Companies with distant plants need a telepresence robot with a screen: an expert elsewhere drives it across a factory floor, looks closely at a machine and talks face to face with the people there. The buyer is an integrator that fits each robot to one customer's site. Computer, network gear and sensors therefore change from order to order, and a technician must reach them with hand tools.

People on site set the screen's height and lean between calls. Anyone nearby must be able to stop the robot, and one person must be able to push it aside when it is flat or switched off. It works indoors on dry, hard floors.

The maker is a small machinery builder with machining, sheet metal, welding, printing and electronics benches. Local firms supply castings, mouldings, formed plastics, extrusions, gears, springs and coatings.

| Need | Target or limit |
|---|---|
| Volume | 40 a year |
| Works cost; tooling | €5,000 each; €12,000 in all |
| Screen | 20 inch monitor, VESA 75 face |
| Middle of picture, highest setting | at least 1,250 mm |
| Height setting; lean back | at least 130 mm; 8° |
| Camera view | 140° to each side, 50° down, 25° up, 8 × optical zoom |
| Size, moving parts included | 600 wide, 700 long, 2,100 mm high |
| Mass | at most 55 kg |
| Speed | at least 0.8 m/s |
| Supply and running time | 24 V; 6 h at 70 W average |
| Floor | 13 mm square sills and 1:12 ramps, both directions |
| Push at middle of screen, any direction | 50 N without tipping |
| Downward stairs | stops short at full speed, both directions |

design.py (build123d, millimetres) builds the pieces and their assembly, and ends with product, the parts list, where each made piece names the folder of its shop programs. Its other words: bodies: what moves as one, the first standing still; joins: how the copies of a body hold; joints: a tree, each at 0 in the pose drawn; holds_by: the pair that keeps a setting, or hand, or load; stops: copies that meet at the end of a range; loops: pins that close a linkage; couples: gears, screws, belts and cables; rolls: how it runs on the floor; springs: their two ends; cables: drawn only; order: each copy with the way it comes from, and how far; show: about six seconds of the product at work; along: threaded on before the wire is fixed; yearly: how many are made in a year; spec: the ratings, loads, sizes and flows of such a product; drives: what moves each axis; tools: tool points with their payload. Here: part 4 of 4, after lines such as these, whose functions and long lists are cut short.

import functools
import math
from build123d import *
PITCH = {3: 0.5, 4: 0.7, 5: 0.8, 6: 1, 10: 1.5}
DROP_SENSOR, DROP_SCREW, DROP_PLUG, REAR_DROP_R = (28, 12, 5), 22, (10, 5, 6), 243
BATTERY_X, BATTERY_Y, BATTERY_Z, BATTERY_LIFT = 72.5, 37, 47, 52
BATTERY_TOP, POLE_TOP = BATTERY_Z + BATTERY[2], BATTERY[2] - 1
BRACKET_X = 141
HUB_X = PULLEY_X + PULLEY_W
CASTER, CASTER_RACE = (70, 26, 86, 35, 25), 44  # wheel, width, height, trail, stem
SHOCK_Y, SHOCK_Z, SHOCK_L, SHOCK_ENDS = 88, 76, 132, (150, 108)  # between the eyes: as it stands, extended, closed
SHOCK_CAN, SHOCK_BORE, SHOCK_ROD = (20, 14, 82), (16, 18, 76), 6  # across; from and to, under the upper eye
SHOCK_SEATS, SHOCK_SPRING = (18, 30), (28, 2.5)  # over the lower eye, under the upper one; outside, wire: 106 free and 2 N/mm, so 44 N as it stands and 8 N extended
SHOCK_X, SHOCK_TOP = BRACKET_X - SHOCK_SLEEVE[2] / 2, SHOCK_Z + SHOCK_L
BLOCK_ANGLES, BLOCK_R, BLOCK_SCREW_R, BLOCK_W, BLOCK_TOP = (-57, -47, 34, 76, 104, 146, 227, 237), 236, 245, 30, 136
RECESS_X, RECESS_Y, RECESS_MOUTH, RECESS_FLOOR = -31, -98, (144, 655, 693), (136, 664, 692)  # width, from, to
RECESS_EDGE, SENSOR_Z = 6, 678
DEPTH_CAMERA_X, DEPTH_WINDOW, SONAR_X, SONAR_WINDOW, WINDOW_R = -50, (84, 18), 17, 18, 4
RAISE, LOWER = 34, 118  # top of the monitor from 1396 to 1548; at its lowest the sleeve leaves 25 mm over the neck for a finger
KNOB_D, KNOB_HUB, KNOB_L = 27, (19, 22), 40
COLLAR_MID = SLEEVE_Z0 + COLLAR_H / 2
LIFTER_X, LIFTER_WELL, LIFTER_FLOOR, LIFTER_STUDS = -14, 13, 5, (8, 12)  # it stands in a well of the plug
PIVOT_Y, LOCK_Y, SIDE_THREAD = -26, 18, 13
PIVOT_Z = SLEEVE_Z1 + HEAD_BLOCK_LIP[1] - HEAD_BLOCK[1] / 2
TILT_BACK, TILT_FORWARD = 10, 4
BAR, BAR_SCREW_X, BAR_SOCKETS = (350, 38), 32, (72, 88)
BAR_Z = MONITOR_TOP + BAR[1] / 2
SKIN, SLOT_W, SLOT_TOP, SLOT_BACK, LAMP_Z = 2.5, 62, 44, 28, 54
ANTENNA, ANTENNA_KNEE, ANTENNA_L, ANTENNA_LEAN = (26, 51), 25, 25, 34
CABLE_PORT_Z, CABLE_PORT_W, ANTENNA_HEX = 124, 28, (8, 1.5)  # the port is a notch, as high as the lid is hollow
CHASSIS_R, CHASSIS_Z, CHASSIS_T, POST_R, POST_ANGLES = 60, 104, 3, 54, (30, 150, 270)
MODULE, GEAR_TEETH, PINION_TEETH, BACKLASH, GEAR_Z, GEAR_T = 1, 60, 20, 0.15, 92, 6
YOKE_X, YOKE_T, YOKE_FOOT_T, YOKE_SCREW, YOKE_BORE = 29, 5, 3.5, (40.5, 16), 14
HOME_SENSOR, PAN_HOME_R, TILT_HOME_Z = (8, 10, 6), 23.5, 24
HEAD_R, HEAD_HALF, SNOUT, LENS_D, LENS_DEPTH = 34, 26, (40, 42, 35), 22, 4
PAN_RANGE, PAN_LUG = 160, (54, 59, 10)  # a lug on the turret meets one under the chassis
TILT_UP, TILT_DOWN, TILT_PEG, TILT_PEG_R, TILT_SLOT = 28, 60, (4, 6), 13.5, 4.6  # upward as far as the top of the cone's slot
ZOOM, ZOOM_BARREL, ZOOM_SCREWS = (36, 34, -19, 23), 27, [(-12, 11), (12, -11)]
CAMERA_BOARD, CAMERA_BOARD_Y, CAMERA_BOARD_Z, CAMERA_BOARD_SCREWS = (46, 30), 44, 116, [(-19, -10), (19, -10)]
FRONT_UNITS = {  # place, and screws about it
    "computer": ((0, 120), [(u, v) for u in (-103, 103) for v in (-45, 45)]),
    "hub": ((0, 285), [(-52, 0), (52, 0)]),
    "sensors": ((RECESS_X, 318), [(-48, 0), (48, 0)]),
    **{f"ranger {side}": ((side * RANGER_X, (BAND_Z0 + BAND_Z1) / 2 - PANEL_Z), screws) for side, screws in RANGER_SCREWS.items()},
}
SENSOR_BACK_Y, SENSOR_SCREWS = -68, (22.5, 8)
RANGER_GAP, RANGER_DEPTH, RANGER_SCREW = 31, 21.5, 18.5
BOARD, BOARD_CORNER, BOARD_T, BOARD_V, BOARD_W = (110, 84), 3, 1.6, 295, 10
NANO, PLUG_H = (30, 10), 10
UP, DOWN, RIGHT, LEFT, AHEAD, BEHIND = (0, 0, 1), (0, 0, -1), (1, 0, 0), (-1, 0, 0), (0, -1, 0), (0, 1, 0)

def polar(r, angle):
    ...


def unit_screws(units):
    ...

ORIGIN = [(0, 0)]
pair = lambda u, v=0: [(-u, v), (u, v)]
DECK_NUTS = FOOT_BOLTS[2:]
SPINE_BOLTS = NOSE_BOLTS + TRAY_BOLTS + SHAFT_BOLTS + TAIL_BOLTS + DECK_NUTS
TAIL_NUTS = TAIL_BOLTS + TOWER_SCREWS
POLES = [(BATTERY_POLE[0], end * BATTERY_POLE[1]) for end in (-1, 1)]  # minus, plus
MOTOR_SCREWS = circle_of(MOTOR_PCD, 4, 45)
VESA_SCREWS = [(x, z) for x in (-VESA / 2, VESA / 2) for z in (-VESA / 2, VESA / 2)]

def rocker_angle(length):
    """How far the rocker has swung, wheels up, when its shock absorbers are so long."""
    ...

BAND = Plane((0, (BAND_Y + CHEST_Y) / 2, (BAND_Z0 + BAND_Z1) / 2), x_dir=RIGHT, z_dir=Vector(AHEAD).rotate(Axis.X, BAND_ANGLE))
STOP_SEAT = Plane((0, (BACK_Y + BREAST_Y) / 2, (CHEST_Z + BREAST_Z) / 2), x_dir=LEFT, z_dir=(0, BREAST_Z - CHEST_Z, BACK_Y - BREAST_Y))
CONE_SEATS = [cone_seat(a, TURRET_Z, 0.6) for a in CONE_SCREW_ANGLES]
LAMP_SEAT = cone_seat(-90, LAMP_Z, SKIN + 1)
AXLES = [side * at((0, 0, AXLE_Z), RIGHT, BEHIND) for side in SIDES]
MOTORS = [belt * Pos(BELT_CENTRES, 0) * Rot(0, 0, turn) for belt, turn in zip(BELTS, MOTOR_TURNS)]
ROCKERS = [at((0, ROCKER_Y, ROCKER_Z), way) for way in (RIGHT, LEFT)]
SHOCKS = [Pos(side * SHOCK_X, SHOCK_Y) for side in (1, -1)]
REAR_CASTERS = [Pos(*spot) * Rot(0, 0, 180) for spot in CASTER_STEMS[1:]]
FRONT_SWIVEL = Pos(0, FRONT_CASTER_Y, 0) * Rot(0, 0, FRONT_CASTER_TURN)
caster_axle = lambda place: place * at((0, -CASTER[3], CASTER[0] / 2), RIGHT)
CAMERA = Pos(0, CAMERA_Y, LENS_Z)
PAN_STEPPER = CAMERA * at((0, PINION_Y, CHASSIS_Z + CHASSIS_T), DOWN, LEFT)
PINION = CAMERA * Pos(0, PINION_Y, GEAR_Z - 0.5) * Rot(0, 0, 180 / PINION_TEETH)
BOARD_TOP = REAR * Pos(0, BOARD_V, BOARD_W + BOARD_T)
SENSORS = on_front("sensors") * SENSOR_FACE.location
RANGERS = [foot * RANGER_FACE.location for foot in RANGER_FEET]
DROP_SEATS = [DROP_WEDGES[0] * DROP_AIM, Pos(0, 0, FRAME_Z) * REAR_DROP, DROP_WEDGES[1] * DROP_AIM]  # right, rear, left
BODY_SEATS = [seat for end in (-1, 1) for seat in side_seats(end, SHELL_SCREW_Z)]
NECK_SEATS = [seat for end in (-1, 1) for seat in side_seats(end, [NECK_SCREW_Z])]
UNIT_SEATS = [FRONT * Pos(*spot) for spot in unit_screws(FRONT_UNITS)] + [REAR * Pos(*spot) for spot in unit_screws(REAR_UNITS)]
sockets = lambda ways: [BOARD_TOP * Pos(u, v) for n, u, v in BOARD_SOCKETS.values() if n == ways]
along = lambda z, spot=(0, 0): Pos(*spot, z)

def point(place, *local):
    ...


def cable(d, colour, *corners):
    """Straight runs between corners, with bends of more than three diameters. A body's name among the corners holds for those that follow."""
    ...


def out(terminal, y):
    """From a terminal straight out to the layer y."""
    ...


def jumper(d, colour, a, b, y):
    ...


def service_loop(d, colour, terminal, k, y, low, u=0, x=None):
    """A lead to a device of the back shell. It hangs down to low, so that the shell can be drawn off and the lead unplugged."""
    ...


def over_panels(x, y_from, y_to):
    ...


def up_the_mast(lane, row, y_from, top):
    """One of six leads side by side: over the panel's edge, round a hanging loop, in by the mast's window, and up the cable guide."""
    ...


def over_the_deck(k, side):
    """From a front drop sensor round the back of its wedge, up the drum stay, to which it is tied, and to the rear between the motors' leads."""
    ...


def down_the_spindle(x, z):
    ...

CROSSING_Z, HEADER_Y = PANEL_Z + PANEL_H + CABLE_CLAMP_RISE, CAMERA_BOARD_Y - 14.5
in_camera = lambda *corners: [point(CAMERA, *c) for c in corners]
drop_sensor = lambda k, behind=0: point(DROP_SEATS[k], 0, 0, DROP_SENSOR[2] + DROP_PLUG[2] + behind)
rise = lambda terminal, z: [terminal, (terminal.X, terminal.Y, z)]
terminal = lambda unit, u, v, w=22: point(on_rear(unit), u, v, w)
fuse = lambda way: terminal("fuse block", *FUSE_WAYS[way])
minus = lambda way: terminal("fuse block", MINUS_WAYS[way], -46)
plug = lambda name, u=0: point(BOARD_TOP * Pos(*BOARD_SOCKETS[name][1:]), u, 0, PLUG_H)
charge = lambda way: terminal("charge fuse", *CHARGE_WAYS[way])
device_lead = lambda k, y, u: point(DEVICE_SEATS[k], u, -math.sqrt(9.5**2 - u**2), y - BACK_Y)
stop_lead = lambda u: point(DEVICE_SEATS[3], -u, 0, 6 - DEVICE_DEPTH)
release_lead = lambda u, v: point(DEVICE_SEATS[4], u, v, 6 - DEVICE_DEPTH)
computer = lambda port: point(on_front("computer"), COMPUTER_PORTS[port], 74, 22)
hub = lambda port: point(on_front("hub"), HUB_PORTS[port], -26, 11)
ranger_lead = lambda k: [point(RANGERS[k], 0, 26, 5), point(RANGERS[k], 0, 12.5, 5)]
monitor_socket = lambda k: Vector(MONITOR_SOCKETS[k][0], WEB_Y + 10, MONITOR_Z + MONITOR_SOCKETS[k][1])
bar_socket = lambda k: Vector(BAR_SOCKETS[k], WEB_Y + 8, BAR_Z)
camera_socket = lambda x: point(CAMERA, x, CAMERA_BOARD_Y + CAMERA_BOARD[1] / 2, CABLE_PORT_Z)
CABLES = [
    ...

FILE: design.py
    cable(2.5, "blue", *rise(drop_sensor(1), 130), (40, 215, 225), (40, 140, 257), (20, 106, 257), (20, 115, 300), (26, 115, 575), *out(plug("rear drop"), 92)[::-1]),
    cable(2.5, "blue", *over_the_deck(2, -1), (-36, 100, 274), (-62, 115, 312), (-62, 115, 490), (-29, 90, 590), *out(plug("left drop"), 90)[::-1]),
    cable(2.5, "red", *out(charge("release"), 70), (146, 70, 500), (146, 70, 610), (90, 68, 640), (-20, 70, 700), release_lead(-35, 0), release_lead(-9.5, 0)),
    cable(2.5, "red", *out(plug("release"), 108), (-46, 108, 545), (-64, 112, 545), (-64, 112, 612), (-95, 100, 630), (-95, 100, 660), release_lead(35, 0), release_lead(9.5, 0)),
    *[jumper(3, "red", fuse(rail), terminal(rail, 3, -19, 26), y) for rail, y in (("12 V", 90), ("19 V", 82), ("5 V", 89))],
    *[jumper(3, "black", minus(rail), terminal(rail, -3, -19, 26), y) for rail, y in (("12 V", 74), ("19 V", 94), ("5 V", 85))],
    jumper(2, "red", fuse("board"), plug("supply", -1.25), 116),
    jumper(2, "black", minus("board"), plug("supply", 1.25), 119),
    cable(3, "red", *out(charge("charger"), 96), (60, 98, 425), (56, 110.5, 385), (56, 110.5, 325), *rise(device_lead(1, 110.5, 4), 325)[::-1]),
    service_loop(3, "black", minus("charger"), 1, 110.5, 331),
    service_loop(2.5, "blue", plug("charger"), 1, 110.5, 385, -4),
    jumper(3, "blue", plug("relay"), terminal("relay", 0, 8, 30), 81),
    jumper(3, "blue", plug("driver"), terminal("driver", 14, 32), 68),
    cable(3, "yellow", *out(plug("stop"), 96), (34, 96, 560), (55, 96, 560), (55, 96, 640), stop_lead(60), stop_lead(9.5)),
    service_loop(3, "blue", plug("rear sonar"), 2, 110.5, 500, x=21),
    cable(3, "blue", *out(plug("front sonar"), 78), (-104, 78, 650), *over_panels(-104, 78, -48), (-104, -48, 636), (-104, -73, 636),
          *rise(point(SENSORS, SONAR_X - RECESS_X, -17, 5), 636)[::-1]),
    cable(3, "blue", *out(plug("right ranger"), 73), (-109, 73, 640), *over_panels(-109, 73, -56), (-109, -56, 625), (-109, -90, 585), (75, -90, 585), *ranger_lead(0)),
    cable(3, "blue", *out(plug("left ranger"), 68), (-114, 68, 630), *over_panels(-114, 68, -62), (-114, -62, 612), (-80, -82, 591), *ranger_lead(1)),
    *[cable(3, "blue", *out(plug(f"{side} rear ranger"), 106), *ranger_lead(k)) for k, side in ((2, "left"), (3, "right"))],
    cable(4, "black", point(BOARD_TOP, NANO[0] + 23.5, NANO[1], 12.1), (-66, 58.7, 595), (-128, 58.7, 612), *over_panels(-128, 58.7, -46), (-128, -46, 522), *rise(hub("board"), 522)[::-1]),
    cable(3, "red", *out(terminal("5 V", 12, 19, 26), 80), (-140, 80, 524), (-140, 80, 600), (-121, 80, 640), *over_panels(-121, 80, -46), (-121, -46, 533), *rise(hub("supply"), 533)[::-1]),
    cable(4, "red", *out(terminal("19 V", 12, 19, 26), 94), (-140, 94, 524), (-140, 94, 600), (-135, 94, 630), *over_panels(-135, 94, -57), (-135, -57, 540), *rise(computer("supply"), 540)[::-1]),
    cable(4, "black", *rise(computer("hub"), 502), *rise(hub("computer"), 530)[::-1]),
    cable(4, "black", *rise(computer("depth camera"), 500), (-26, -78, 545), (-26, -78, 606), (-122, -78, 606), (-122, -78, SENSOR_Z),
          point(SENSORS, DEPTH_CAMERA_X - RECESS_X - 52, 0, 10)),
    cable(6, "black", *rise(computer("video"), 539), (131, -57, 539), *up_the_mast(1, -1, -57, 1513), (-42, 12, 1525), (-80, 12, 1525), *out(monitor_socket(0), 12)[::-1]),
    cable(5, "grey", *rise(computer("network"), 547), (125, -57, 547), *up_the_mast(0, -1, -57, 1512), (-4, 38, 1545), *out(camera_socket(-4), 38)[::-1]),
    cable(4, "black", *rise(hub("speaker"), 534), (119, -46, 534), *up_the_mast(-1, -1, -46, 1513), (42, 12, BAR_Z), *out(bar_socket(0), 12)[::-1]),
    cable(4, "red", *out(terminal("19 V", -12, 19, 26), 92), (140, 92, 524), (140, 92, 600), (131, 92, 630), *up_the_mast(1, 1, 92, 1505), (-42, 22, 1517), (-100, 22, 1517), *out(monitor_socket(1), 22)[::-1]),
    cable(4, "black", *out(terminal("12 V", -12, 19, 26), 84), (140, 84, 524), (140, 84, 600), (125, 84, 630), *up_the_mast(0, 1, 84, 1503), (6, 38, 1530), *out(camera_socket(6), 38)[::-1]),
    cable(4, "black", *out(terminal("12 V", 12, 19, 26), 77), (104, 77, 531), (140, 77, 531), (140, 77, 600), (119, 77, 630), *up_the_mast(-1, 1, 77, 1505), (42, 22, BAR_Z), *out(bar_socket(1), 22)[::-1]),
    cable(2.5, "black", *down_the_spindle(-1.8, 60), *in_camera((-46, 0, 60), (-46, 0, 0)), "lens head", *in_camera((-ZOOM[0] / 2, 0, 0))),
    cable(1.5, "blue", *down_the_spindle(-3.9, 64), *in_camera((-20, 3, 64), (-41, 3, 64), (-41, 3, 45), (-41, 0, 35), (-41, 0, TILT_HOME_Z), (-YOKE_X - HOME_SENSOR[2], 0, TILT_HOME_Z))),
    cable(1.5, "red", *down_the_spindle(0.4, LAMP_Z), *in_camera((0, -40, LAMP_Z)), point(CAMERA * LAMP_SEAT.location, 0, 0, -5)),
    *[cable(1.4, "yellow", *down_the_spindle(2.8 + s, 62 + s), *in_camera((42.5 + s, 0, 62 + s), (42.5 + s, 0, 20))) for s in (-0.8, 0.8)],
    *[cable(1.4, "yellow", "head", *in_camera(*[(x + s, y, 127.7) for x, y in ((9.5, HEADER_Y), (9.5, 15 + s / 2), (20, 4 + s / 2), (20, -18.9 - s), (-s, -18.9 - s))],
                                             (0, -18.9 - s, 123))) for s in (-0.8, 0.8)],
    cable(1.4, "blue", "head", *in_camera((-9, HEADER_Y, 126), (-9, 10, 126), (-PAN_HOME_R, 0, 126), (-PAN_HOME_R, 0, CHASSIS_Z + CHASSIS_T))),
    *[cable(1.1, "black", "head", *in_camera((x, y, 128), (x, y, 124.3), *[(math.copysign(19, x), CAMERA_BOARD_Y - 2, z) for z in (124.3, CAMERA_BOARD_Z + BOARD_T + 2)])) for x, y in pair(*ANTENNA)],
]


# ======== The product
def made(name, material, finish, **more):
    return {name: {"folder": name.lower().replace(" ", "_"), "material": material, "finish": finish, **more}}


def standard(size, *names, **more):
    return {name: {"bought": size, **more} for name in names}


def bought(name, what, finish, material, grams, *threads, **more):
    return {name: {"bought": what, "finish": finish, "material": material, "grams": grams, **({"threads": list(threads)} if threads else {}), **more}}


def thread(d, start, end, male=False, pitch=None):
    return {"male": male, "d": d, "pitch": pitch or PITCH[d], "from": list(start), "to": list(end)}


def threads(d, spots, z0, z1):
    return [thread(d, (*spot, z0), (*spot, z1)) for spot in spots]


def caster_pieces(end):
    unit, stem = "swivel castor 70 mm, M10 stem", thread(10, (0, 0, CASTER[2]), (0, 0, CASTER[2] + CASTER[4]), True)
    return {**bought(f"{end} caster stem", unit, "chrome", "steel", 70, stem), **bought(f"{end} caster fork", unit, "chrome", "steel", 130),
            **bought(f"{end} caster wheel", unit, "#b9ab90 plastic", "TPU", 90)}


def copies(name, first, last=None):
    """Copies first to last; one number counts from 1."""
    return [f"{name}-{k}" for k in (range(first, last + 1) if last else range(1, first + 1))]


def of_side(k, *names):
    """The copies of one drive; a name may come with its count a side."""
    counted = [n if isinstance(n, tuple) else (n, 1) for n in names]
    return [copy for name, n in counted for copy in copies(name, k * n + 1, (k + 1) * n)]


def joined(how, names, others):
    others = [others] * len(names) if isinstance(others, str) else others
    return [[a, b, how] for a, b in zip(names, others)]


def put(names, way=None, travel=30, **more):
    names = [names] if isinstance(names, str) else names
    return {"put": names, **({"from": [round(v, 4) for v in way], "travel": travel} if way is not None else {}), **more}


def group(name, *steps):
    return {"group": name, "steps": list(steps)}


def outward(place):
    return Plane(place).z_dir


def drive_steps(k):
    """An arm's weldment, on it the drive without its wheel, and the shock absorber with the sleeves in its eyes."""
    out_, in_, n = outward(AXLES[k]), -outward(AXLES[k]), k + 1
    bearing = lambda j: [f"Axle bearing outer ring-{2 * k + j}", f"Axle bearing inner ring-{2 * k + j}"]
    return [group(f"arm {n}", put(BRACKETS[k]), put(f"Rocker tube-{n}", in_), put(f"Rocker bush-{2 * k + 1}", in_), put(f"Rocker bush-{2 * k + 2}", out_)),
            group(f"drive {n}", put(f"Bearing housing-{n}"), put(bearing(1), out_, 40), put(f"Inner spacer-{n}", out_, 40), put(bearing(2), out_),
                  put(f"Housing ring-{n}", out_), put(f"Axle-{n}", in_, 95), put(f"@arm {n}", out_, 170), put(of_side(k, ("Housing screw", 4)), in_, 40),
                  put(f"Outer spacer-{n}", out_, 60), put(f"Key-{n}", Plane(AXLES[k]).x_dir, 10), put(f"Wheel pulley-{n}", out_, 60),
                  put(of_side(k, "Gearmotor", "Gearmotor shaft"), in_, 150), put(of_side(k, ("Motor washer", 4)), out_), put(of_side(k, ("Motor screw", 4)), out_, 40),
                  put(f"Motor pulley-{n}", out_), put(f"Belt-{n}", in_place="wound"),  # the endless belt slips on with the motor slid in, which then tensions it
                  put(f"Wheel hub-{n}", out_, 40), put([f"End washer-{n}", f"End washer-{n + 2}"], out_), put([f"End screw-{n}", f"End screw-{n + 2}"], out_)),
            group(f"shock {n}", put(of_side(k, "Shock body", "Shock rod", "Shock spring")), put(of_side(k, ("Shock sleeve", 2)), out_))]


def drive_fitting(k):
    """Once the tie lies between the two arms."""
    out_, in_, n = outward(AXLES[k]), -outward(AXLES[k]), k + 1
    return [put(of_side(k, ("Tie screw", 2)), out_), put(f"@shock {n}", path=[list(in_ * 12), [0, 0, 200]]), put(of_side(k, ("Shock screw", 2)), out_, 40),
            put(of_side(k, ("Shock washer", 2)), in_, 20), put(of_side(k, ("Shock nut", 2)), in_, 20),
            put(f"Belt guard-{n}", DOWN, 50), put(copies("Guard screw", 4)[1 - k::2], DOWN, 50),
            put(of_side(k, "Wheel rim", "Tyre"), out_, 100), put(of_side(k, ("Wheel bolt", 4)), out_, 80)]


def hinge(name, on, moves, place, axis=None, **more):
    return {"name": name, "type": "hinge", "on": on, "moves": moves, "at": list(place.position), "axis": list(axis or outward(place)), **more}


STEEL, SHEET_ALU, ALU = "mild steel S235", "aluminium 5052-H32", "aluminium 6061-T6"
BLACK, SATIN, DARK = "black paint", "#232326 plastic", "black plastic"
BLACK_ZINC = "blackened steel"  # zinc, passivated black
BRACKETS = ["Drive bracket-1", "Left drive bracket-1"]
GEARMOTOR = "DC gear motor 24 V 60 W 17:1, 176 rpm, 2.6 N m, with encoder, thermal switch and a spring-applied brake of the same torque"
WHEEL = "drive wheel 200 x 36, solid rubber on aluminium"
SHOCK_UNIT = "coil-over shock absorber, 150 between eyes, 42 stroke, spring 2 N/mm, oil damping 1.5 N s/mm both ways, rubber end buffers"
GAS_SPRING = "gas spring 4/12, 160 stroke, 65 N, 15 N of seal friction, oil-damped, M4 studs"
TOWERS = ["Shock tower-1", "Left shock tower-1"]
ROCKER_SWING = [rocker_angle(length) for length in SHOCK_ENDS]
MONITOR_UNIT = "monitor 20 inch 19 V 18 W, VESA 75"
ZOOM_UNIT = "camera block, 10 x optical zoom, 12 V 3 W"
PAN_UNIT, TILT_UNIT = "geared stepper motor 25 mm 12 V 2 W, 45 mN m at 30 rpm", "geared stepper motor 20 mm 12 V 1.5 W, 40 mN m at 7 rpm"
BARREL = thread(22, (0, 0, 0), (0, 0, -12), True, 1.5)
FRONT_COUNT, UNIT_COUNT = len(unit_screws(FRONT_UNITS)), len(UNIT_SEATS)
CONNECTORS = [copy for n in (2, 3, 6) for copy in copies(f"Connector {n} way", len(sockets(n)))]
BLOCK_COUNT = len(BLOCK_ANGLES)

product = {
    "name": "Telepresence robot with a 20 inch screen",
    "yearly": 40,
    "pieces": {
        **made("Spine", STEEL, BLACK), **made("Deck", SHEET_ALU, BLACK), **made("Outrigger", STEEL, BLACK), **made("Tail plate", SHEET_ALU, BLACK), **made("Drum stay", SHEET_ALU, BLACK),
        **made("Battery tray", SHEET_ALU, BLACK), **made("Battery strap", SHEET_ALU, BLACK),
        **made("Drive bracket", STEEL, "zinc steel"), **made("Left drive bracket", STEEL, "zinc steel"), **made("Rocker tube", STEEL, "zinc steel"),
        **made("Rocker shaft", "steel C45", "blackened steel"), **made("Shaft block", ALU, "aluminium"),
        **made("Rocker tie", STEEL, "zinc steel"), **made("Tie flange", STEEL, "zinc steel"), **made("Shock tower", SHEET_ALU, BLACK), **made("Left shock tower", SHEET_ALU, BLACK),
        **made("Bearing housing", ALU, "aluminium"), **made("Axle", "steel C45", "blackened steel"), **made("Inner spacer", ALU, "aluminium"),
        **made("Outer spacer", ALU, "aluminium"), **made("Wheel hub", ALU, "aluminium"), **made("Belt guard", SHEET_ALU, BLACK),
        **made("Slot cover", "PA12", DARK), **made("Cable guide", "aluminium 6063-T6", "aluminium"),
        **made("Drum half", "ABS", SATIN), **made("Drum block", "ABS", DARK), **made("Front shell", "ABS", SATIN), **made("Back shell", "ABS", SATIN),
        **made("Band window", "acrylic", "#0c0806 plastic"),  # the black grade that passes infrared
        **made("Neck block", "PA12", DARK), **made("Tube clamp", "PA12", DARK),
        **made("Mast", STEEL, BLACK_ZINC), **made("Mast foot", STEEL, BLACK_ZINC), **made("Gusset", STEEL, BLACK_ZINC), **made("Mast plug", "acetal (POM)", DARK),
        **made("Sleeve", "aluminium 6063-T6", "black anodise"), **made("Guide bush", "acetal (POM)", DARK),
        **made("Collar", ALU, "black anodise"), **made("Head block", ALU, "black anodise"),
        **made("Head bracket", STEEL, BLACK), **made("Camera arm", STEEL, BLACK), **made("Arm rib", STEEL, BLACK), **made("Camera cap", ALU, "aluminium"),
        **made("Camera lid", "PA12", "#2b2826 paint"), **made("Camera cone", "PA12", "#2b2826 paint"), **made("Camera chassis", "PA12", DARK),
        **made("Turret plate", "PA12", DARK), **made("Yoke cheek", "PA12", DARK), **made("Right lens shell", "PA12", DARK), **made("Left lens shell", "PA12", DARK),
        **made("Pan housing", ALU, "aluminium"),
        **made("Pan spindle", ALU, "aluminium"), **made("Pan gear", "acetal (POM)", "white plastic"), **made("Pan pinion", "brass C360", "brass"),
        **made("Front panel", SHEET_ALU, "aluminium"), **made("Rear panel", SHEET_ALU, "aluminium"),
        **made("Sensor bracket", SHEET_ALU, BLACK), **made("Ranger bracket", SHEET_ALU, BLACK), **made("Drop wedge", "PA12", DARK),
        **made("Controller board", "FR4", "green plastic"),

        **bought("Battery", "sealed lead battery 12 V 22 Ah, 181 x 77 x 167", "dark grey plastic", "ABS", 6300, *threads(5, POLES, POLE_TOP, POLE_TOP - 10)),
        **bought("Pole fuse", "in-line blade fuse holder with cap and self-adhesive base, with a fuse 32 V 40 A", DARK, "PA6", 12),
        **bought("Pole lug", "crimp ring lug M5 for 4 to 6 mm2, tinned", "tin", "copper", 2),
        **bought("Pole spring washer", "conical spring washer DIN 6796 M5", "zinc steel", "spring steel", 0.7),
        **bought("Plus boot", "insulating boot for a battery pole", "#c8201a plastic", "rubber", 6),
        **bought("Minus boot", "insulating boot for a battery pole", "black rubber", "rubber", 6),
        **bought("Battery plug", "keyed two-pole battery connector 40 A, shrouded, with a self-adhesive base", "#d9b310 plastic", "PA6", 14),
        **bought("Strap sleeve", "spacer sleeve 6.4 x 10 x 99", "aluminium", "aluminium", 13),
        **bought("Crush sleeve", "spacer sleeve 6.4 x 10 x 18", "aluminium", "aluminium", 2.2),
        **bought("Battery pad", "self-adhesive rubber buffer 14 x 14 x 8", "black rubber", "rubber", 2),
        **bought("Gearmotor", GEARMOTOR, "dark grey paint", "steel", 1800, *threads(5, MOTOR_SCREWS, 0, -10)),
        **bought("Gearmotor shaft", GEARMOTOR, "steel", "steel", 40, *threads(5, ORIGIN, HUB_X - BRACKET_X - 0.5, HUB_X - BRACKET_X - 12.5)),
        **bought("Wheel pulley", "timing pulley HTD 5M, 40 teeth, 12 mm keyed bore", "aluminium", "aluminium", 135),
        **bought("Motor pulley", "timing pulley HTD 5M, 20 teeth, flanged, 12 mm keyed bore", "aluminium", "aluminium", 28),
        **bought("Belt", "timing belt HTD 450-5M-15", "black rubber", "rubber", 25),
        **bought("Wheel rim", WHEEL, "aluminium", "aluminium", 500), **bought("Tyre", WHEEL, "black rubber", "rubber", 480),
        **bought("Key", "parallel key DIN 6885 A 4 x 4 x 28", "steel", "steel", 3),
        **bought("End washer", "penny washer 5.3 x 20 x 1.5", "zinc steel", "steel", 3),
        **bought("Housing ring", "retaining ring DIN 472 28 x 1.2", "blackened steel", "spring steel", 2, flexible=True),
        **bought("Shaft ring", "retaining ring DIN 471 20 x 1.2", "blackened steel", "spring steel", 1.3, flexible=True),
        **bought("Rocker bush", "flanged polymer bush 20 x 23 x 16.5", "#d8d0a8 plastic", "acetal (POM)", 3),
        **bought("Shock body", SHOCK_UNIT, "black anodise", "aluminium", 60), **bought("Shock rod", SHOCK_UNIT, "chrome", "steel", 35),
        **bought("Shock spring", SHOCK_UNIT, "#c8201a paint", "spring steel", 43),
        **bought("Shock sleeve", "spacer sleeve 6.4 x 10 x 12", "zinc steel", "steel", 4.4),
        **bought("Lifting spring", GAS_SPRING, BLACK, "steel", 65, thread(4, (0, 0, 0), (0, 0, LIFTER_STUDS[0]), True)),
        **bought("Lifting rod", GAS_SPRING, "chrome", "steel", 21, thread(4, (0, 0, 0), (0, 0, -LIFTER_STUDS[1]), True)),
        **bought("Disc spring", "disc spring DIN 2093 B 12.5 x 6.2 x 0.5", "blackened steel", "spring steel", 0.4),
        **bought("Spindle ring", "retaining ring DIN 471 15 x 1", "blackened steel", "spring steel", 0.5, flexible=True),
        **caster_pieces("Front"), **caster_pieces("Rear"),
        **bought("Rim", "clip-on U edge trim for 3 mm sheet, 820 long", "black rubber", "rubber EPDM", 70),
        **bought("Mast grommet", "grommet strip for a 2 mm edge, 250 long", "black rubber", "rubber", 4),
        **bought("Head grommet", "slit strain relief grommet for six leads, for a 22 mm bore", "black rubber", "rubber", 8),
        **bought("Arm grommet", "grommet 18 mm for a 22 mm hole", "black rubber", "rubber", 1.5),
        **bought("Cable clamp", "edge clip for 2 mm sheet with a flat cable clamp, 44 wide", DARK, "PA6", 4),
        **bought("Knob", "fluted clamping knob with stud M6 x 40", DARK, "PA6", 30, thread(6, (0, 0, 0), (0, 0, -KNOB_L), True)),
        **bought("Tilt bush", "flanged polymer bush 12 x 14 x 5.5", "#d8d0a8 plastic", "acetal (POM)", 0.5),
        **bought("Monitor", MONITOR_UNIT, DARK, "ABS", 2100, *threads(4, VESA_SCREWS, 0, -10)), **bought("Screen", MONITOR_UNIT, "#c9d6e2 plastic", "glass", 600),
        **bought("Speaker bar", "amplified speaker bar with noise-cancelling microphones, 12 V 10 W, USB", DARK, "ABS", 600, *threads(4, pair(BAR_SCREW_X), 0, -10)),
        **bought("Zoom block", ZOOM_UNIT, DARK, "aluminium", 95,
                 *[thread(3, (side * ZOOM[0] / 2, y, z), (side * (ZOOM[0] / 2 - 6), y, z)) for side in (1, -1) for y, z in ZOOM_SCREWS]),
        **bought("Lens", ZOOM_UNIT, "#27304a plastic", "glass", 3),
        **bought("Pan stepper", PAN_UNIT, "zinc steel", "steel", 36), **bought("Pan stepper shaft", PAN_UNIT, "brass", "brass", 3),
        **bought("Tilt stepper", TILT_UNIT, "zinc steel", "steel", 22), **bought("Tilt stepper shaft", TILT_UNIT, "brass", "brass", 2),
        **bought("Home sensor", "Hall switch module 5 V", DARK, "PBT-GF30", 1),
        **bought("Camera board", "network camera module 12 V 2 W with Wi-Fi and two stepper drivers", "green plastic", "FR4", 20),
        **bought("Antenna", "hinged Wi-Fi antenna, 50 long, on an RP-SMA bulkhead socket", "dark grey plastic", "TPE", 12, thread(6, (0, 0, -ANTENNA_HEX[1]), (0, 0, -8), True, 0.75)),
        **bought("Antenna nut", "bulkhead nut for RP-SMA", "brass", "brass", 0.4, thread(6, (0, 0, 0), (0, 0, 2), pitch=0.75)),
        **bought("Computer", "fanless computer 19 V 25 W with Wi-Fi", "dark grey paint", "aluminium", 1100),
        **bought("USB hub", "powered USB hub 5 V", DARK, "ABS", 70),
        **bought("Depth camera", "3D depth camera, USB 5 V 2 W", DARK, "aluminium", 72, *threads(3, pair(SENSOR_SCREWS[0]), 0, 6)),
        **bought("Front sonar", "ultrasonic range sensor 5 V", DARK, "ABS", 8, *threads(3, pair(SENSOR_SCREWS[1]), 0, 6)),
        **bought("Rear sonar", "ultrasonic range sensor 5 V, 22 mm panel mount", DARK, "ABS", 20, BARREL),
        **bought("Infrared ranger", "infrared range sensor 5 V, 20 to 150 cm", DARK, "ABS", 5, *threads(3, pair(RANGER_SCREW), 0, 5)),
        **bought("Drop sensor", "infrared floor sensor 5 V, 10 ms, switching distance set between 10 and 50 cm", DARK, "ABS", 4, *threads(3, pair(DROP_SCREW), 0, DROP_SENSOR[2])),
        **bought("Release button", "momentary push button 22 mm with a guard ring, 1 NO, 24 V 6 A", DARK, "PA6", 25, BARREL),

        **bought("Stop button", "latching emergency stop button 22 mm, 1 NC, 24 V 6 A", "#c8201a plastic", "PA6", 45, BARREL),
        **bought("Main switch", "rotary main switch 22 mm, 24 V 32 A", DARK, "PA6", 45, BARREL),
        **bought("Charge socket", "charge socket 22 mm with three shrouded female contacts, 24 V 10 A", DARK, "PA6", 20, BARREL),
        **bought("Panel nut", "panel nut M22 x 1.5", DARK, "PA6", 2, thread(22, (0, 0, 0), (0, 0, 5), pitch=1.5)),
        **bought("Main fuse", "bolt-down fuse 32 V 30 A in its holder", DARK, "PA6", 45),
        **bought("Charge fuse", "two-way blade fuse holder 32 V, with fuses of 10 A and 2 A", DARK, "PA6", 30),
        **bought("Battery cut-off", "low-voltage battery cut-off 24 V 40 A, opens after 30 s under 22.5 V", DARK, "PA6", 70),
        **bought("Fuse block", "six-way blade fuse block with minus bar, 32 V 60 A", DARK, "PBT-GF30", 150),
        **bought("Motor relay", "relay 24 V coil, 40 A contact", DARK, "PA6", 35),
        **bought("Motor driver", "two-channel DC motor driver 24 V 2 x 15 A, serial input, with current sensing and a limit set to 6.5 A", "#2b4f9e paint", "aluminium", 110),
        **bought("Converter 19 V", "DC-DC converter 24 V to 19 V 5 A", "aluminium", "aluminium", 130),
        **bought("Converter 12 V", "DC-DC converter 24 V to 12 V 5 A", "aluminium", "aluminium", 130),
        **bought("Converter 5 V", "DC-DC converter 24 V to 5 V 3 A", "aluminium", "aluminium", 110),
        **bought("Microcontroller", "Arduino Nano module 5 V on header sockets", "#1c6f8c plastic", "FR4", 9),
        **{f"Connector {n} way": {"bought": f"JST XH header with keyed plug, {n} way, 3 A", "finish": "white plastic", "material": "PA6", "grams": n / 4} for n in (2, 3, 6)},

        **standard("BEARING 6001", "Axle bearing outer ring", "Axle bearing inner ring"),
        **standard("BEARING 6802", "Pan bearing outer ring", "Pan bearing inner ring"),
        **standard("LED 5", "Lamp", finish="#3a4cff plastic"), **standard("MAGNET 4x5", "Pan magnet"), **standard("MAGNET 4x2", "Tilt magnet"),
        **standard("ISO4762 M6x75", "Clamp bolt"), **standard("ISO4762 M6x20", "Tower bolt"),
        **standard("ISO4762 M6x40", "Long frame bolt", "Shaft block bolt"), **standard("ISO4762 M6x30", "Short frame bolt", "Block screw"),
        **standard("ISO4762 M6x18", "Wheel bolt", "Tilt screw"), **standard("ISO4762 M6x10", "Height stop"), **standard("ROD M6x125", "Strap rod"), **standard("DIN315 M6", "Strap nut"),
        **standard("ISO4762 M5x12", "Housing screw", "Plus screw", "Minus screw"), **standard("ISO4762 M5x10", "Arm screw"),
        **standard("ISO7380 M3x8", "Drop sensor screw"), **standard("ISO4762 M3x18", "Spindle screw"), **standard("ISO7040 M10", "Caster nut"),
        **standard("ISO7380 M5x12", "Motor screw", "End screw", "Drum screw"),
        **standard("ISO7380 M6x12", "Tie screw"), **standard("ISO7380 M6x30", "Shock screw"), **standard("ISO7040 M6", "Shock nut"), **standard("ISO10511 M4", "Lifting nut"),
        **standard("ISO7380 M4x45", "Cap screw", finish="blackened steel"),
        **standard("ISO7380 M4x10", "Collar screw", "Monitor screw", finish="blackened steel"),
        **standard("ISO7380 M4x8", "Shell screw", "Guard screw", finish="blackened steel"), **standard("ISO7380 M4x6", "Unit screw"),
        **standard("ISO7380 M4x12", "Block locating screw"), **standard("ISO7380 M3x10", "Zoom screw", finish="blackened steel"), **standard("ISO7380 M3x6", "Sensor screw", "Board screw"),
        **standard("ISO4026 M6x10", "Shaft set screw"), **standard("ISO4026 M4x12", "Neck set screw"), **standard("ISO4026 M3x4", "Pinion set screw"),
        **standard("ISO4026 M3x8", "Grip screw"), **standard("ISO4032 M3", "Grip nut"),
        **standard("TAPPING 2.9x13", "Lid screw", "Drop wedge screw", finish="blackened steel"), **standard("TAPPING 2.9x9.5", "Yoke screw", "Cone screw", "Clamp screw", finish="blackened steel"),
        **standard("TAPPING 2.2x6.5", "Stepper screw", "Camera board screw"), **standard("TAPPING 2.9x6.5", "Cover screw", finish="blackened steel"),
        **standard("ISO7089 M5", "Motor washer", "Pole washer"), **standard("ISO7089 M6", "Tilt washer", "Shock washer"), **standard("NYLON M6", "Friction washer"),
        **standard("CLINCH M6", "Deck nut", "Tray nut", "Tail nut", "Clamp nut"), **standard("CLINCH M5", "Arm nut"), **standard("CLINCH M4", "Shell nut", "Unit nut", "Guard nut"),
        **standard("STANDOFF M3x12", "Standoff"), **standard("INSERT M6x8", "Plug insert"), **standard("INSERT M5x8", "Drum insert"),
        **standard("INSERT M4x8", "Lid insert"), **standard("INSERT M4x6", "Neck insert"),
    },
    "bodies": {
        "frame": ["Spine-1"],
        "rocker": [*BRACKETS, "Rocker tie-1",
                   *[copy for k in (0, 1) for copy in of_side(k, "Rocker tube", ("Rocker bush", 2), "Tie flange", ("Tie screw", 2), "Bearing housing", ("Housing screw", 4),
                                                              ("Axle bearing outer ring", 2), "Housing ring", "Gearmotor", ("Motor washer", 4), ("Motor screw", 4), "Belt")],
                   *[f"Shock {part}-{n}" for part in ("sleeve", "screw", "washer", "nut") for n in (1, 3)]],
        **{f"{side} {part}": of_side(k, piece) for part, piece in (("shock", "Shock body"), ("shock rod", "Shock rod")) for k, side in enumerate(("right", "left"))},
        **{f"{side} wheel": of_side(k, "Axle", "Inner spacer", "Outer spacer", "Key", "Wheel pulley", "Wheel hub", "Wheel rim", "Tyre", "End washer", "End screw",
                                    ("Wheel bolt", 4), ("Axle bearing inner ring", 2)) for k, side in enumerate(("right", "left"))},
        **{f"{side} motor": of_side(k, "Gearmotor shaft", "Motor pulley") + of_side(k + 2, "End washer", "End screw") for k, side in enumerate(("right", "left"))},
        "front fork": ["Front caster fork-1"], "front caster wheel": ["Front caster wheel-1"],
        **{f"{side} {part}": of_side(k, piece) for part, piece in (("fork", "Rear caster fork"), ("caster wheel", "Rear caster wheel")) for k, side in enumerate(("right", "left"))},
        "sleeve": ["Sleeve-1", "Guide bush-1", "Collar-1", "Collar screw-1", "Knob-1", "Head block-1", "Block screw-1", "Block locating screw-1",
                   "Slot cover-1", *copies("Cover screw", 2), "Lifting spring-1",
                   "Cable guide-1", "Head grommet-1", *copies("Friction washer", 4), *copies("Tilt washer", 4), *copies("Disc spring", 8), *copies("Tilt screw", 4)],
        "head": ["Head bracket-1", "Monitor-1", "Screen-1", "Speaker bar-1", *copies("Monitor screw", 6), "Camera arm-1", *copies("Arm rib", 2), *copies("Arm nut", 4), *copies("Arm screw", 4),
                 "Arm grommet-1", "Camera cap-1", *copies("Cap screw", 2), *copies("Lid insert", 2), "Camera lid-1", *copies("Lid screw", 3), *copies("Antenna", 2),
                 *copies("Antenna nut", 2), "Camera chassis-1", "Camera board-1", *copies("Camera board screw", 2), *copies("Pan bearing outer ring", 2),
                 "Pan housing-1", "Pan stepper-1", *copies("Stepper screw", 2), "Home sensor-1"],
        "pan motor": ["Pan stepper shaft-1", "Pan pinion-1", "Pinion set screw-1"],
        "turret": ["Pan spindle-1", "Spindle ring-1", *copies("Pan bearing inner ring", 2), "Pan gear-1", "Pan magnet-1", "Turret plate-1", *copies("Spindle screw", 3),
                   *copies("Yoke cheek", 2), *copies("Yoke screw", 4), *copies("Tilt bush", 2), "Tilt stepper-1", *copies("Stepper screw", 3, 4), "Home sensor-2",
                   "Camera cone-1", *copies("Cone screw", 3), "Lamp-1"],
        "lens head": ["Right lens shell-1", "Left lens shell-1", "Zoom block-1", "Lens-1", *copies("Zoom screw", 4), "Tilt magnet-1", "Tilt stepper shaft-1",
                      "Grip nut-1", "Grip screw-1"],
    },
    "joins": [
        *joined("weld", copies("Rocker tube", 2), BRACKETS), *joined("weld", copies("Tie flange", 2), "Rocker tie-1"),  # MIG fillets
        *joined("weld", ["Mast-1", *copies("Gusset", 2)], "Mast foot-1"), *joined("weld", copies("Gusset", 2), "Mast-1"),
        *joined("weld", copies("Arm rib", 2), "Camera arm-1"),
        # The sheet flows into the groove of a clinch nut or standoff as it is pressed in
        *joined("press", copies("Deck nut", len(DECK_NUTS)) + copies("Guard nut", 4), "Deck-1"), *joined("press", copies("Tray nut", 4), "Battery tray-1"),
        *joined("press", copies("Arm nut", 4), "Head bracket-1"), *joined("press", copies("Tail nut", len(TAIL_NUTS)), "Tail plate-1"),
        *joined("press", copies("Clamp nut", 4) + copies("Shell nut", 4) + copies("Unit nut", FRONT_COUNT), "Front panel-1"),
        *joined("press", copies("Standoff", 4) + copies("Shell nut", 5, 8) + copies("Unit nut", FRONT_COUNT + 1, UNIT_COUNT), "Rear panel-1"),
        *joined("press", copies("Axle bearing outer ring", 2), "Bearing housing-1"), *joined("press", copies("Axle bearing outer ring", 3, 4), "Bearing housing-2"),
        *joined("press", copies("Pan bearing outer ring", 2), "Pan housing-1"), *joined("press", copies("Tilt bush", 2), copies("Yoke cheek", 2)),
        *joined("press", copies("Rocker bush", 2), "Rocker tube-1"), *joined("press", copies("Rocker bush", 3, 4), "Rocker tube-2"),
        ["Head grommet-1", "Cable guide-1", "press"],
        # The inserts are knurled and go in hot
        *joined("press", copies("Drum insert", BLOCK_COUNT), copies("Drum block", BLOCK_COUNT)), *joined("press", copies("Neck insert", 5), "Neck block-1"),
        *joined("press", copies("Lid insert", 2), "Camera lid-1"), ["Plug insert-1", "Mast plug-1", "press"],
        ["Pan housing-1", "Camera chassis-1", "glue"], ["Cable guide-1", "Head block-1", "glue"],
        *joined("glue", copies("Drum block", 4), "Drum half-1"), *joined("glue", copies("Drum block", 5, 8), "Drum half-2"),
        *joined("glue", ["Band window-1", "Band window-2", "Lamp-1", "Tilt magnet-1", "Home sensor-1", "Home sensor-2"],
                ["Front shell-1", "Back shell-1", "Camera cone-1", "Left lens shell-1", "Camera chassis-1", "Yoke cheek-2"]),
        *joined("glue", copies("Battery pad", 2), "Battery strap-1"), *joined("glue", copies("Battery plug", 2) + copies("Pole fuse", 2), 2 * copies("Battery", 2)),
        # Medium threadlocker, which a key still undoes, on the screws that turn or shake
        *joined("glue", copies("End screw", 4), copies("Axle", 2) + copies("Gearmotor shaft", 2)),
        *[join for k in (0, 1) for screw, nut in (("Wheel bolt", f"Wheel hub-{k + 1}"), ("Housing screw", BRACKETS[k]), ("Motor screw", f"Gearmotor-{k + 1}"))
          for join in joined("glue", of_side(k, (screw, 4)), nut)],
        *joined("glue", copies("Spindle screw", 3), "Pan spindle-1"), ["Pinion set screw-1", "Pan pinion-1", "glue"],
        *joined("glue", copies("Tilt screw", 4), "Head block-1"), *joined("glue", copies("Shaft set screw", 2), copies("Shaft block", 2)),
        ["Grip screw-1", "Grip nut-1", "glue"], ["Strap rod-1", "Mast foot-1", "glue"], ["Lifting spring-1", "Head block-1", "glue"],
        *joined("glue", copies("Tie screw", 2), "Tie flange-1"), *joined("glue", copies("Tie screw", 3, 4), "Tie flange-2"),
        *joined("solder", CONNECTORS, "Controller board-1"),
        ["Microcontroller-1", "Controller board-1", "solder"],  # its header sockets are soldered, and the module plugs into them
        *joined("clamp", ["Collar-1", "Head block-1"], "Sleeve-1"),
        *joined("clamp", copies("Rim", 2), copies("Drum half", 2)), *joined("clamp", copies("Plus boot", 2) + copies("Minus boot", 2), 2 * copies("Battery", 2)),
        *joined("clamp", copies("Cable clamp", 2), "Front panel-1"), *joined("clamp", copies("Cable clamp", 3, 4), "Rear panel-1"),
        *joined("snap", ["Mast grommet-1", "Arm grommet-1"], ["Mast-1", "Camera arm-1"]),
    ],
    "joints": [
        hinge("rocker", "frame", "rocker", ROCKERS[0], range=ROCKER_SWING, holds_by="load"),
        *[joint for side, shock in zip(("right", "left"), SHOCKS)
          for joint in (hinge(f"{side} shock", "frame", f"{side} shock", shock * along(SHOCK_TOP), RIGHT),
                        {"name": f"{side} shock rod", "type": "slide", "on": f"{side} shock", "moves": f"{side} shock rod", "at": list(point(shock, 0, 0, SHOCK_TOP - SHOCK_CAN[2])),
                         "axis": UP, "range": [SHOCK_L - length for length in SHOCK_ENDS]})],
        *[hinge(f"{side} {part}", "rocker", f"{side} {part}", places[k] * along(x), LEFT)
          for part, places, x in (("wheel", AXLES, BRACKET_X - 10), ("motor", MOTORS, BRACKET_X)) for k, side in enumerate(("right", "left"))],
        hinge("front swivel", "frame", "front fork", FRONT_SWIVEL * along(CASTER[2] - 10)),
        hinge("front caster wheel", "front fork", "front caster wheel", caster_axle(FRONT_SWIVEL)),
        *[joint for side, caster in zip(("right", "left"), REAR_CASTERS)
          for joint in (hinge(f"{side} swivel", "frame", f"{side} fork", caster * along(CASTER[2] - 10)),
                        hinge(f"{side} caster wheel", f"{side} fork", f"{side} caster wheel", caster_axle(caster)))],
        {"name": "height", "type": "slide", "on": "frame", "moves": "sleeve", "at": [0, 0, COLLAR_MID], "axis": UP, "range": [-LOWER, RAISE],
         "holds_by": ["Lifting spring-1", "Lifting rod-1"]},  # its force and friction hold the head at any height; the knob then locks sleeve and bush on the mast
        hinge("head tilt", "sleeve", "head", Pos(0, PIVOT_Y, PIVOT_Z), RIGHT, range=[-TILT_BACK, TILT_FORWARD], holds_by=["Friction washer-2", "Head bracket-1"]),
        hinge("camera pan", "head", "turret", CAMERA * along(CHASSIS_Z + 8), range=[-PAN_RANGE, PAN_RANGE]),
        hinge("pan motor", "head", "pan motor", PAN_STEPPER, UP),
        hinge("camera tilt", "turret", "lens head", CAMERA, RIGHT, range=[-TILT_UP, TILT_DOWN]),
    ],
    "loops": [{"between": ["rocker", f"{side} shock rod"], "at": list(point(shock, 0, 0, SHOCK_Z)), "axis": RIGHT} for side, shock in zip(("right", "left"), SHOCKS)],
    "stops": [
        *[{"joint": "rocker", "at": end, "between": ["Shock rod-1", "Shock body-1"]} for end in ROCKER_SWING],
        *[{"joint": "camera pan", "at": end, "between": ["Turret plate-1", "Camera chassis-1"]} for end in (-PAN_RANGE, PAN_RANGE)],
        *[{"joint": "camera tilt", "at": end, "between": ["Right lens shell-1", "Yoke cheek-1"]} for end in (-TILT_UP, TILT_DOWN)],
        *[{"joint": "height", "at": end, "between": ["Sleeve-1", "Height stop-1"]} for end in (-LOWER, RAISE)],
        *[{"joint": "head tilt", "at": end, "between": ["Head bracket-1", "Tilt screw-2"]} for end in (-TILT_BACK, TILT_FORWARD)],
    ],
    "couples": [
        *[{"follows": f"{side} motor", "drive": f"{side} wheel", "between": [f"Motor pulley-{n}", f"Wheel pulley-{n}"], "belt": f"Belt-{n}"}
          for n, side in ((1, "right"), (2, "left"))],
        {"follows": "pan motor", "drive": "camera pan", "ratio": -GEAR_TEETH / PINION_TEETH, "between": ["Pan pinion-1", "Pan gear-1"]},
    ],
    "springs": [{"copy": f"Shock spring-{n}", "from": [f"{side} shock rod", list(point(shock, 0, 0, SHOCK_Z + SHOCK_SEATS[0]))],
                 "to": [f"{side} shock", list(point(shock, 0, 0, SHOCK_TOP - SHOCK_SEATS[1]))]} for n, side, shock in zip((1, 2), ("right", "left"), SHOCKS)],
    "rolls": {"along": AHEAD, "wheels": [["right wheel", "Tyre-1"], ["left wheel", "Tyre-2"],
                                        ["right caster wheel", "Rear caster wheel-1"], ["left caster wheel", "Rear caster wheel-2"]]},
    "drives": [
        *[{"joint": f"{side} wheel", "by": [f"Gearmotor-{n}", f"Gearmotor shaft-{n}"], "rated": 5, "peak": 10, "speed": 528, "brake": True}
          for n, side in ((1, "right"), (2, "left"))],
        {"joint": "camera pan", "by": ["Pan stepper-1", "Pan stepper shaft-1"], "rated": 0.12, "peak": 0.13, "speed": 60, "brake": False},
        {"joint": "camera tilt", "by": ["Tilt stepper-1", "Tilt stepper shaft-1"], "rated": 0.035, "peak": 0.04, "speed": 40, "brake": False},
    ],
    "tools": [{"on": "Lens-1", "at": list(point(CAMERA, 0, -SNOUT[2], 0)), "payload_kg": 0}],
    "cables": CABLES,
    "order": [
        group("mast", put("Mast foot-1"), put("Mast-1", UP), put("Gusset-1", BEHIND, 55), put("Gusset-2", AHEAD, 55)),
        group("tie", put("Rocker tie-1"), put("Tie flange-1", RIGHT), put("Tie flange-2", LEFT)),
        group("tray", put("Battery tray-1"), put(copies("Tray nut", 4), DOWN, 60)),
        group("tail", put("Tail plate-1"), put(copies("Tail nut", len(TAIL_NUTS)), DOWN)),
        group("shaft", put("Rocker shaft-1"), put("Shaft block-1", LEFT, 150), put("Shaft block-2", RIGHT, 150), put(copies("Shaft set screw", 2), DOWN)),
        group("strap", put("Battery strap-1"), put(copies("Battery pad", 2), DOWN)),
        *[group(f"battery {k + 1}", put(f"Battery-{k + 1}"), put(of_side(k, "Pole fuse", "Battery plug", ("Pole lug", 2)), UP),
                put(of_side(k, ("Pole washer", 2)), UP), put(of_side(k, ("Pole spring washer", 2)), UP),
                put(of_side(k, "Plus screw", "Minus screw"), UP), put(of_side(k, "Plus boot", "Minus boot"), UP)) for k in (0, 1)],
        *drive_steps(0), *drive_steps(1),
        *[group(f"drum block {n + 1}", put(f"Drum block-{n + 1}"), put(f"Drum insert-{n + 1}", DOWN, 15)) for n in range(BLOCK_COUNT)],
        *[group(f"drum half {k + 1}", put(f"Drum half-{k + 1}"), *[put(f"@drum block {n + 1}", (*polar(-1, BLOCK_ANGLES[n]), 0)) for n in range(4 * k, 4 * k + 4)],
                put(f"Rim-{k + 1}", DOWN)) for k in (0, 1)],
        group("sensors", put("Sensor bracket-1"), put(["Depth camera-1", "Front sonar-1"], AHEAD), put(copies("Sensor screw", 4), BEHIND, 40)),
        *[group(f"ranger {n}", put(f"Ranger bracket-{n}"), put(f"Infrared ranger-{n}", outward(ranger)), put(copies("Sensor screw", 3 + 2 * n, 4 + 2 * n), -outward(ranger)))
          for n, ranger in enumerate(RANGERS, 1)],
        *[group(f"drop wedge {n}", put(f"Drop wedge-{n}"), put(f"Drop sensor-{k + 1}", -outward(DROP_SEATS[k])), put(of_side(k, ("Drop sensor screw", 2)), outward(DROP_SEATS[k])))
          for n, k in ((1, 0), (2, 2))],
        group("front panel", put("Front panel-1"), put(copies("Unit nut", FRONT_COUNT), BEHIND, 40), put(copies("Clamp nut", 4), AHEAD),
              *[put(f"Shell nut-{n + 1}", -BODY_SEATS[n].z_dir, 10) for n in range(4)],
              put(copies("Tube clamp", 2), BEHIND), put(copies("Clamp screw", 4), AHEAD),
              put(["Computer-1", "USB hub-1", "@sensors", "@ranger 1", "@ranger 2"], AHEAD), put(copies("Unit screw", FRONT_COUNT), AHEAD, 70),
              put(copies("Cable clamp", 2), UP)),
        group("board", put("Controller board-1"), put(["Microcontroller-1", *CONNECTORS], BEHIND)),
        group("rear panel", put("Rear panel-1"), put(copies("Standoff", 4) + copies("Unit nut", FRONT_COUNT + 1, UNIT_COUNT), AHEAD, 50),
              *[put(f"Shell nut-{n + 1}", -BODY_SEATS[n].z_dir, 10) for n in range(4, 8)],
              put(copies("Tube clamp", 3, 4), AHEAD), put(copies("Clamp screw", 5, 8), BEHIND),
              put(["Main fuse-1", "Charge fuse-1", "Battery cut-off-1", "Fuse block-1", "Motor relay-1", "Motor driver-1",
                   "Converter 19 V-1", "Converter 12 V-1", "Converter 5 V-1", "@board", "@ranger 3", "@ranger 4"], BEHIND),
              put(copies("Unit screw", FRONT_COUNT + 1, UNIT_COUNT) + copies("Board screw", 4), BEHIND, 45), put(copies("Cable clamp", 3, 4), UP)),
        group("neck block", put("Neck block-1"), *[put(f"Neck insert-{n + 1}", seat.z_dir, 10) for n, seat in enumerate(NECK_SEATS)], put("Neck insert-5", AHEAD, 10)),
        group("sleeve", put("Sleeve-1"), put("Guide bush-1", DOWN, 50), put("Collar-1", DOWN, 40), put("Collar screw-1", BEHIND), put("Knob-1", LEFT, 70)),
        group("plug", put("Mast plug-1"), put("Plug insert-1", BEHIND, 15)),
        group("lifter", put("Head block-1"), put("Cable guide-1", DOWN, 45), put(["Lifting spring-1", "Lifting rod-1"], DOWN, 45), put("@plug", DOWN, 135), put("Lifting nut-1", DOWN)),
        group("camera arm", put("Camera arm-1"), put("Arm rib-1", LEFT), put("Arm rib-2", RIGHT), put("Arm grommet-1", BEHIND, 15)),
        group("right shell", put("Right lens shell-1"), put("Grip nut-1", LEFT)),
        group("lens head", put(["Zoom block-1", "Lens-1"]), put("@right shell", RIGHT), put("Left lens shell-1", LEFT), put(copies("Zoom screw", 2), RIGHT),
              put([*copies("Zoom screw", 3, 4), "Tilt magnet-1"], LEFT)),
        group("right cheek", put("Yoke cheek-1"), put("Tilt bush-1", LEFT), put(["Tilt stepper-1", "Tilt stepper shaft-1"], RIGHT), put(copies("Stepper screw", 3, 4), RIGHT)),
        group("left cheek", put("Yoke cheek-2"), put("Tilt bush-2", RIGHT), put("Home sensor-2", LEFT)),
        group("yoke", put("@lens head"), put("@right cheek", RIGHT), put("@left cheek", LEFT), put("Grip screw-1", BEHIND, 40)),
        group("turret", put("Pan spindle-1"), put("Pan gear-1", DOWN), put("Pan magnet-1", DOWN), put("Turret plate-1", DOWN), put(copies("Spindle screw", 3), DOWN),
              put("@yoke", DOWN), put(copies("Yoke screw", 4), DOWN, 130)),
        group("lid", put("Camera lid-1"), put(copies("Lid insert", 2) + copies("Antenna", 2), UP), put(copies("Antenna nut", 2), DOWN)),
        group("cone", put("Camera cone-1"), put("Lamp-1", BEHIND, 12)),
        group("pan bearings", put("Pan housing-1"), put(["Pan bearing outer ring-1", "Pan bearing inner ring-1"], DOWN),
              put(["Pan bearing outer ring-2", "Pan bearing inner ring-2"], UP)),
        group("camera", put("Camera chassis-1"), put("@pan bearings", UP, 40), put(["Pan stepper-1", "Pan stepper shaft-1"], UP, 45),
              put(["Camera board-1", "Home sensor-1"], UP, 40), put(copies("Stepper screw", 2) + copies("Camera board screw", 2), UP, 40),
              put("Pan pinion-1", DOWN), put("Pinion set screw-1", Plane(PINION).x_dir, 6), put("@turret", DOWN, 45), put("Spindle ring-1", UP),
              put("@lid", UP), put(copies("Lid screw", 3), UP), put("@cone", DOWN, 170), *[put(f"Cone screw-{n + 1}", seat.z_dir) for n, seat in enumerate(CONE_SEATS)],
              put("Camera cap-1", UP)),
        group("head", put("Head bracket-1"), put(copies("Arm nut", 4), AHEAD), put(["Monitor-1", "Screen-1"], AHEAD), put("Speaker bar-1", UP),
              put(copies("Monitor screw", 6), BEHIND, 110), put("@camera arm", BEHIND, 120), put(copies("Arm screw", 4), BEHIND, 110),
              put("@camera", AHEAD, 160), put(copies("Cap screw", 2), UP, 50)),
        group("front shell", put("Front shell-1"), put("Band window-1", BAND.z_dir)),
        group("back shell", put("Back shell-1"), put(["Main switch-1", "Charge socket-1", "Rear sonar-1"], BEHIND, 40), put(["Stop button-1", "Release button-1"], STOP_SEAT.z_dir, 40),
              put(copies("Panel nut", 3), AHEAD, 40), put(copies("Panel nut", 4, 5), -STOP_SEAT.z_dir, 35), put("Band window-2", BEHIND)),

        put("Deck-1"), put(copies("Deck nut", len(DECK_NUTS)), DOWN), put(copies("Guard nut", 4), UP),
        put("Spine-1", UP), put(copies("Crush sleeve", len(SPINE_BOLTS)), UP), put("Outrigger-1", DOWN), put(copies("Short frame bolt", 2), UP, 45),
        put("@tail", DOWN), put(copies("Long frame bolt", 2), UP, 50), put(TOWERS, UP), put(copies("Tower bolt", 4), UP, 130),
        put(copies("Drum stay", 2), UP), put(copies("Long frame bolt", 3, 6), UP, 190), put("@tray", DOWN, 50), put(copies("Short frame bolt", 3, 4), UP, 45),
        put("@mast", UP), put(copies("Long frame bolt", 7, 10), UP, 50), put("Mast grommet-1", RIGHT), put("Strap rod-1", UP), put("Strap sleeve-1", UP, 130),
        put("@shaft", DOWN, 60), put(copies("Shaft block bolt", 4), UP, 55),
        put(["Front caster stem-1", "Front caster fork-1", "Front caster wheel-1"], DOWN),
        *[put(of_side(k, "Rear caster stem", "Rear caster fork", "Rear caster wheel"), DOWN) for k in (0, 1)], put(copies("Caster nut", 3), UP),
        put("@drive 1", RIGHT, 340), put("Shaft ring-1", RIGHT, 60), put("@drive 2", LEFT, 340), put("Shaft ring-2", LEFT, 60), put("@tie", DOWN, 60),
        *drive_fitting(0), *drive_fitting(1), put("Drop sensor-2", UP, 15), put(copies("Drop sensor screw", 3, 4), DOWN),
        put(["@drop wedge 1", "@drop wedge 2"], UP, 10), put(copies("Drop wedge screw", 4), DOWN),
        put("@front panel", AHEAD, 60), put("@rear panel", BEHIND, 60),
        put(copies("Clamp bolt", 4), BEHIND, 90), put("@neck block", UP, 340), put("Neck set screw-1", AHEAD),
        # Plug, gas spring, cable guide and head block go in as one; with the sleeve at its top the spring is pressed in by 4 only
        put("@sleeve", UP, 150), put("@lifter", UP, 340), put("Height stop-1", BEHIND), put("Slot cover-1", BEHIND), put(copies("Cover screw", 2), BEHIND), put("Head grommet-1", UP),
        put("Block locating screw-1", AHEAD), put("Block screw-1", LEFT, 70),
        put("@head", AHEAD, 100), put(copies("Friction washer", 4), DOWN, 30),
        *[put(names, way) for k, way in enumerate((RIGHT, LEFT)) for discs in [of_side(k, ("Disc spring", 4))]
          for names in (of_side(k, ("Tilt washer", 2)), discs[::2], discs[1::2], of_side(k, ("Tilt screw", 2)))],
        # The batteries go in from behind with the robot on its wheels; to change them, drum and back shell come off
        *[put(f"@battery {n}", path=[[0, 0, BATTERY_LIFT], [0, 330, 0]]) for n in (1, 2)],
        put("@strap", path=[[0, 0, 25], [380, 0, 0]]), put("Strap nut-1", UP, 25),
        put("@back shell", BEHIND, 140), put("@front shell", AHEAD, 150),
        *[put(f"Shell screw-{n + 1}", seat.z_dir) for n, seat in enumerate(BODY_SEATS + NECK_SEATS)],
        put("@drum half 1", RIGHT, 270), put("@drum half 2", LEFT, 270), put(copies("Drum screw", BLOCK_COUNT), DOWN),
    ],
    "show": [
        {"light": True, "move": {"roll": 120, "front swivel": 225}, "seconds": 0.6},
        {"move": {"roll": 800, "front caster wheel": -math.degrees(680 / (CASTER[0] / 2))}, "seconds": 1.3},
        {"move": {"height": -LOWER, "head tilt": -8}, "seconds": 1},
        {"move": {"camera pan": 70, "camera tilt": 45}, "seconds": 1.2},
        {"move": {"camera pan": -55, "camera tilt": -25}, "seconds": 2.1},
        {"move": {"camera pan": 0, "camera tilt": 0, "height": 0, "head tilt": 0}, "seconds": 1},
    ],
    "spec": {
        "grams": 40000,
        "volts": 24, "watts": 70, "run_hours": 6,
        "mates": [["Head bracket-1", "VESA 75"]],
    },
}
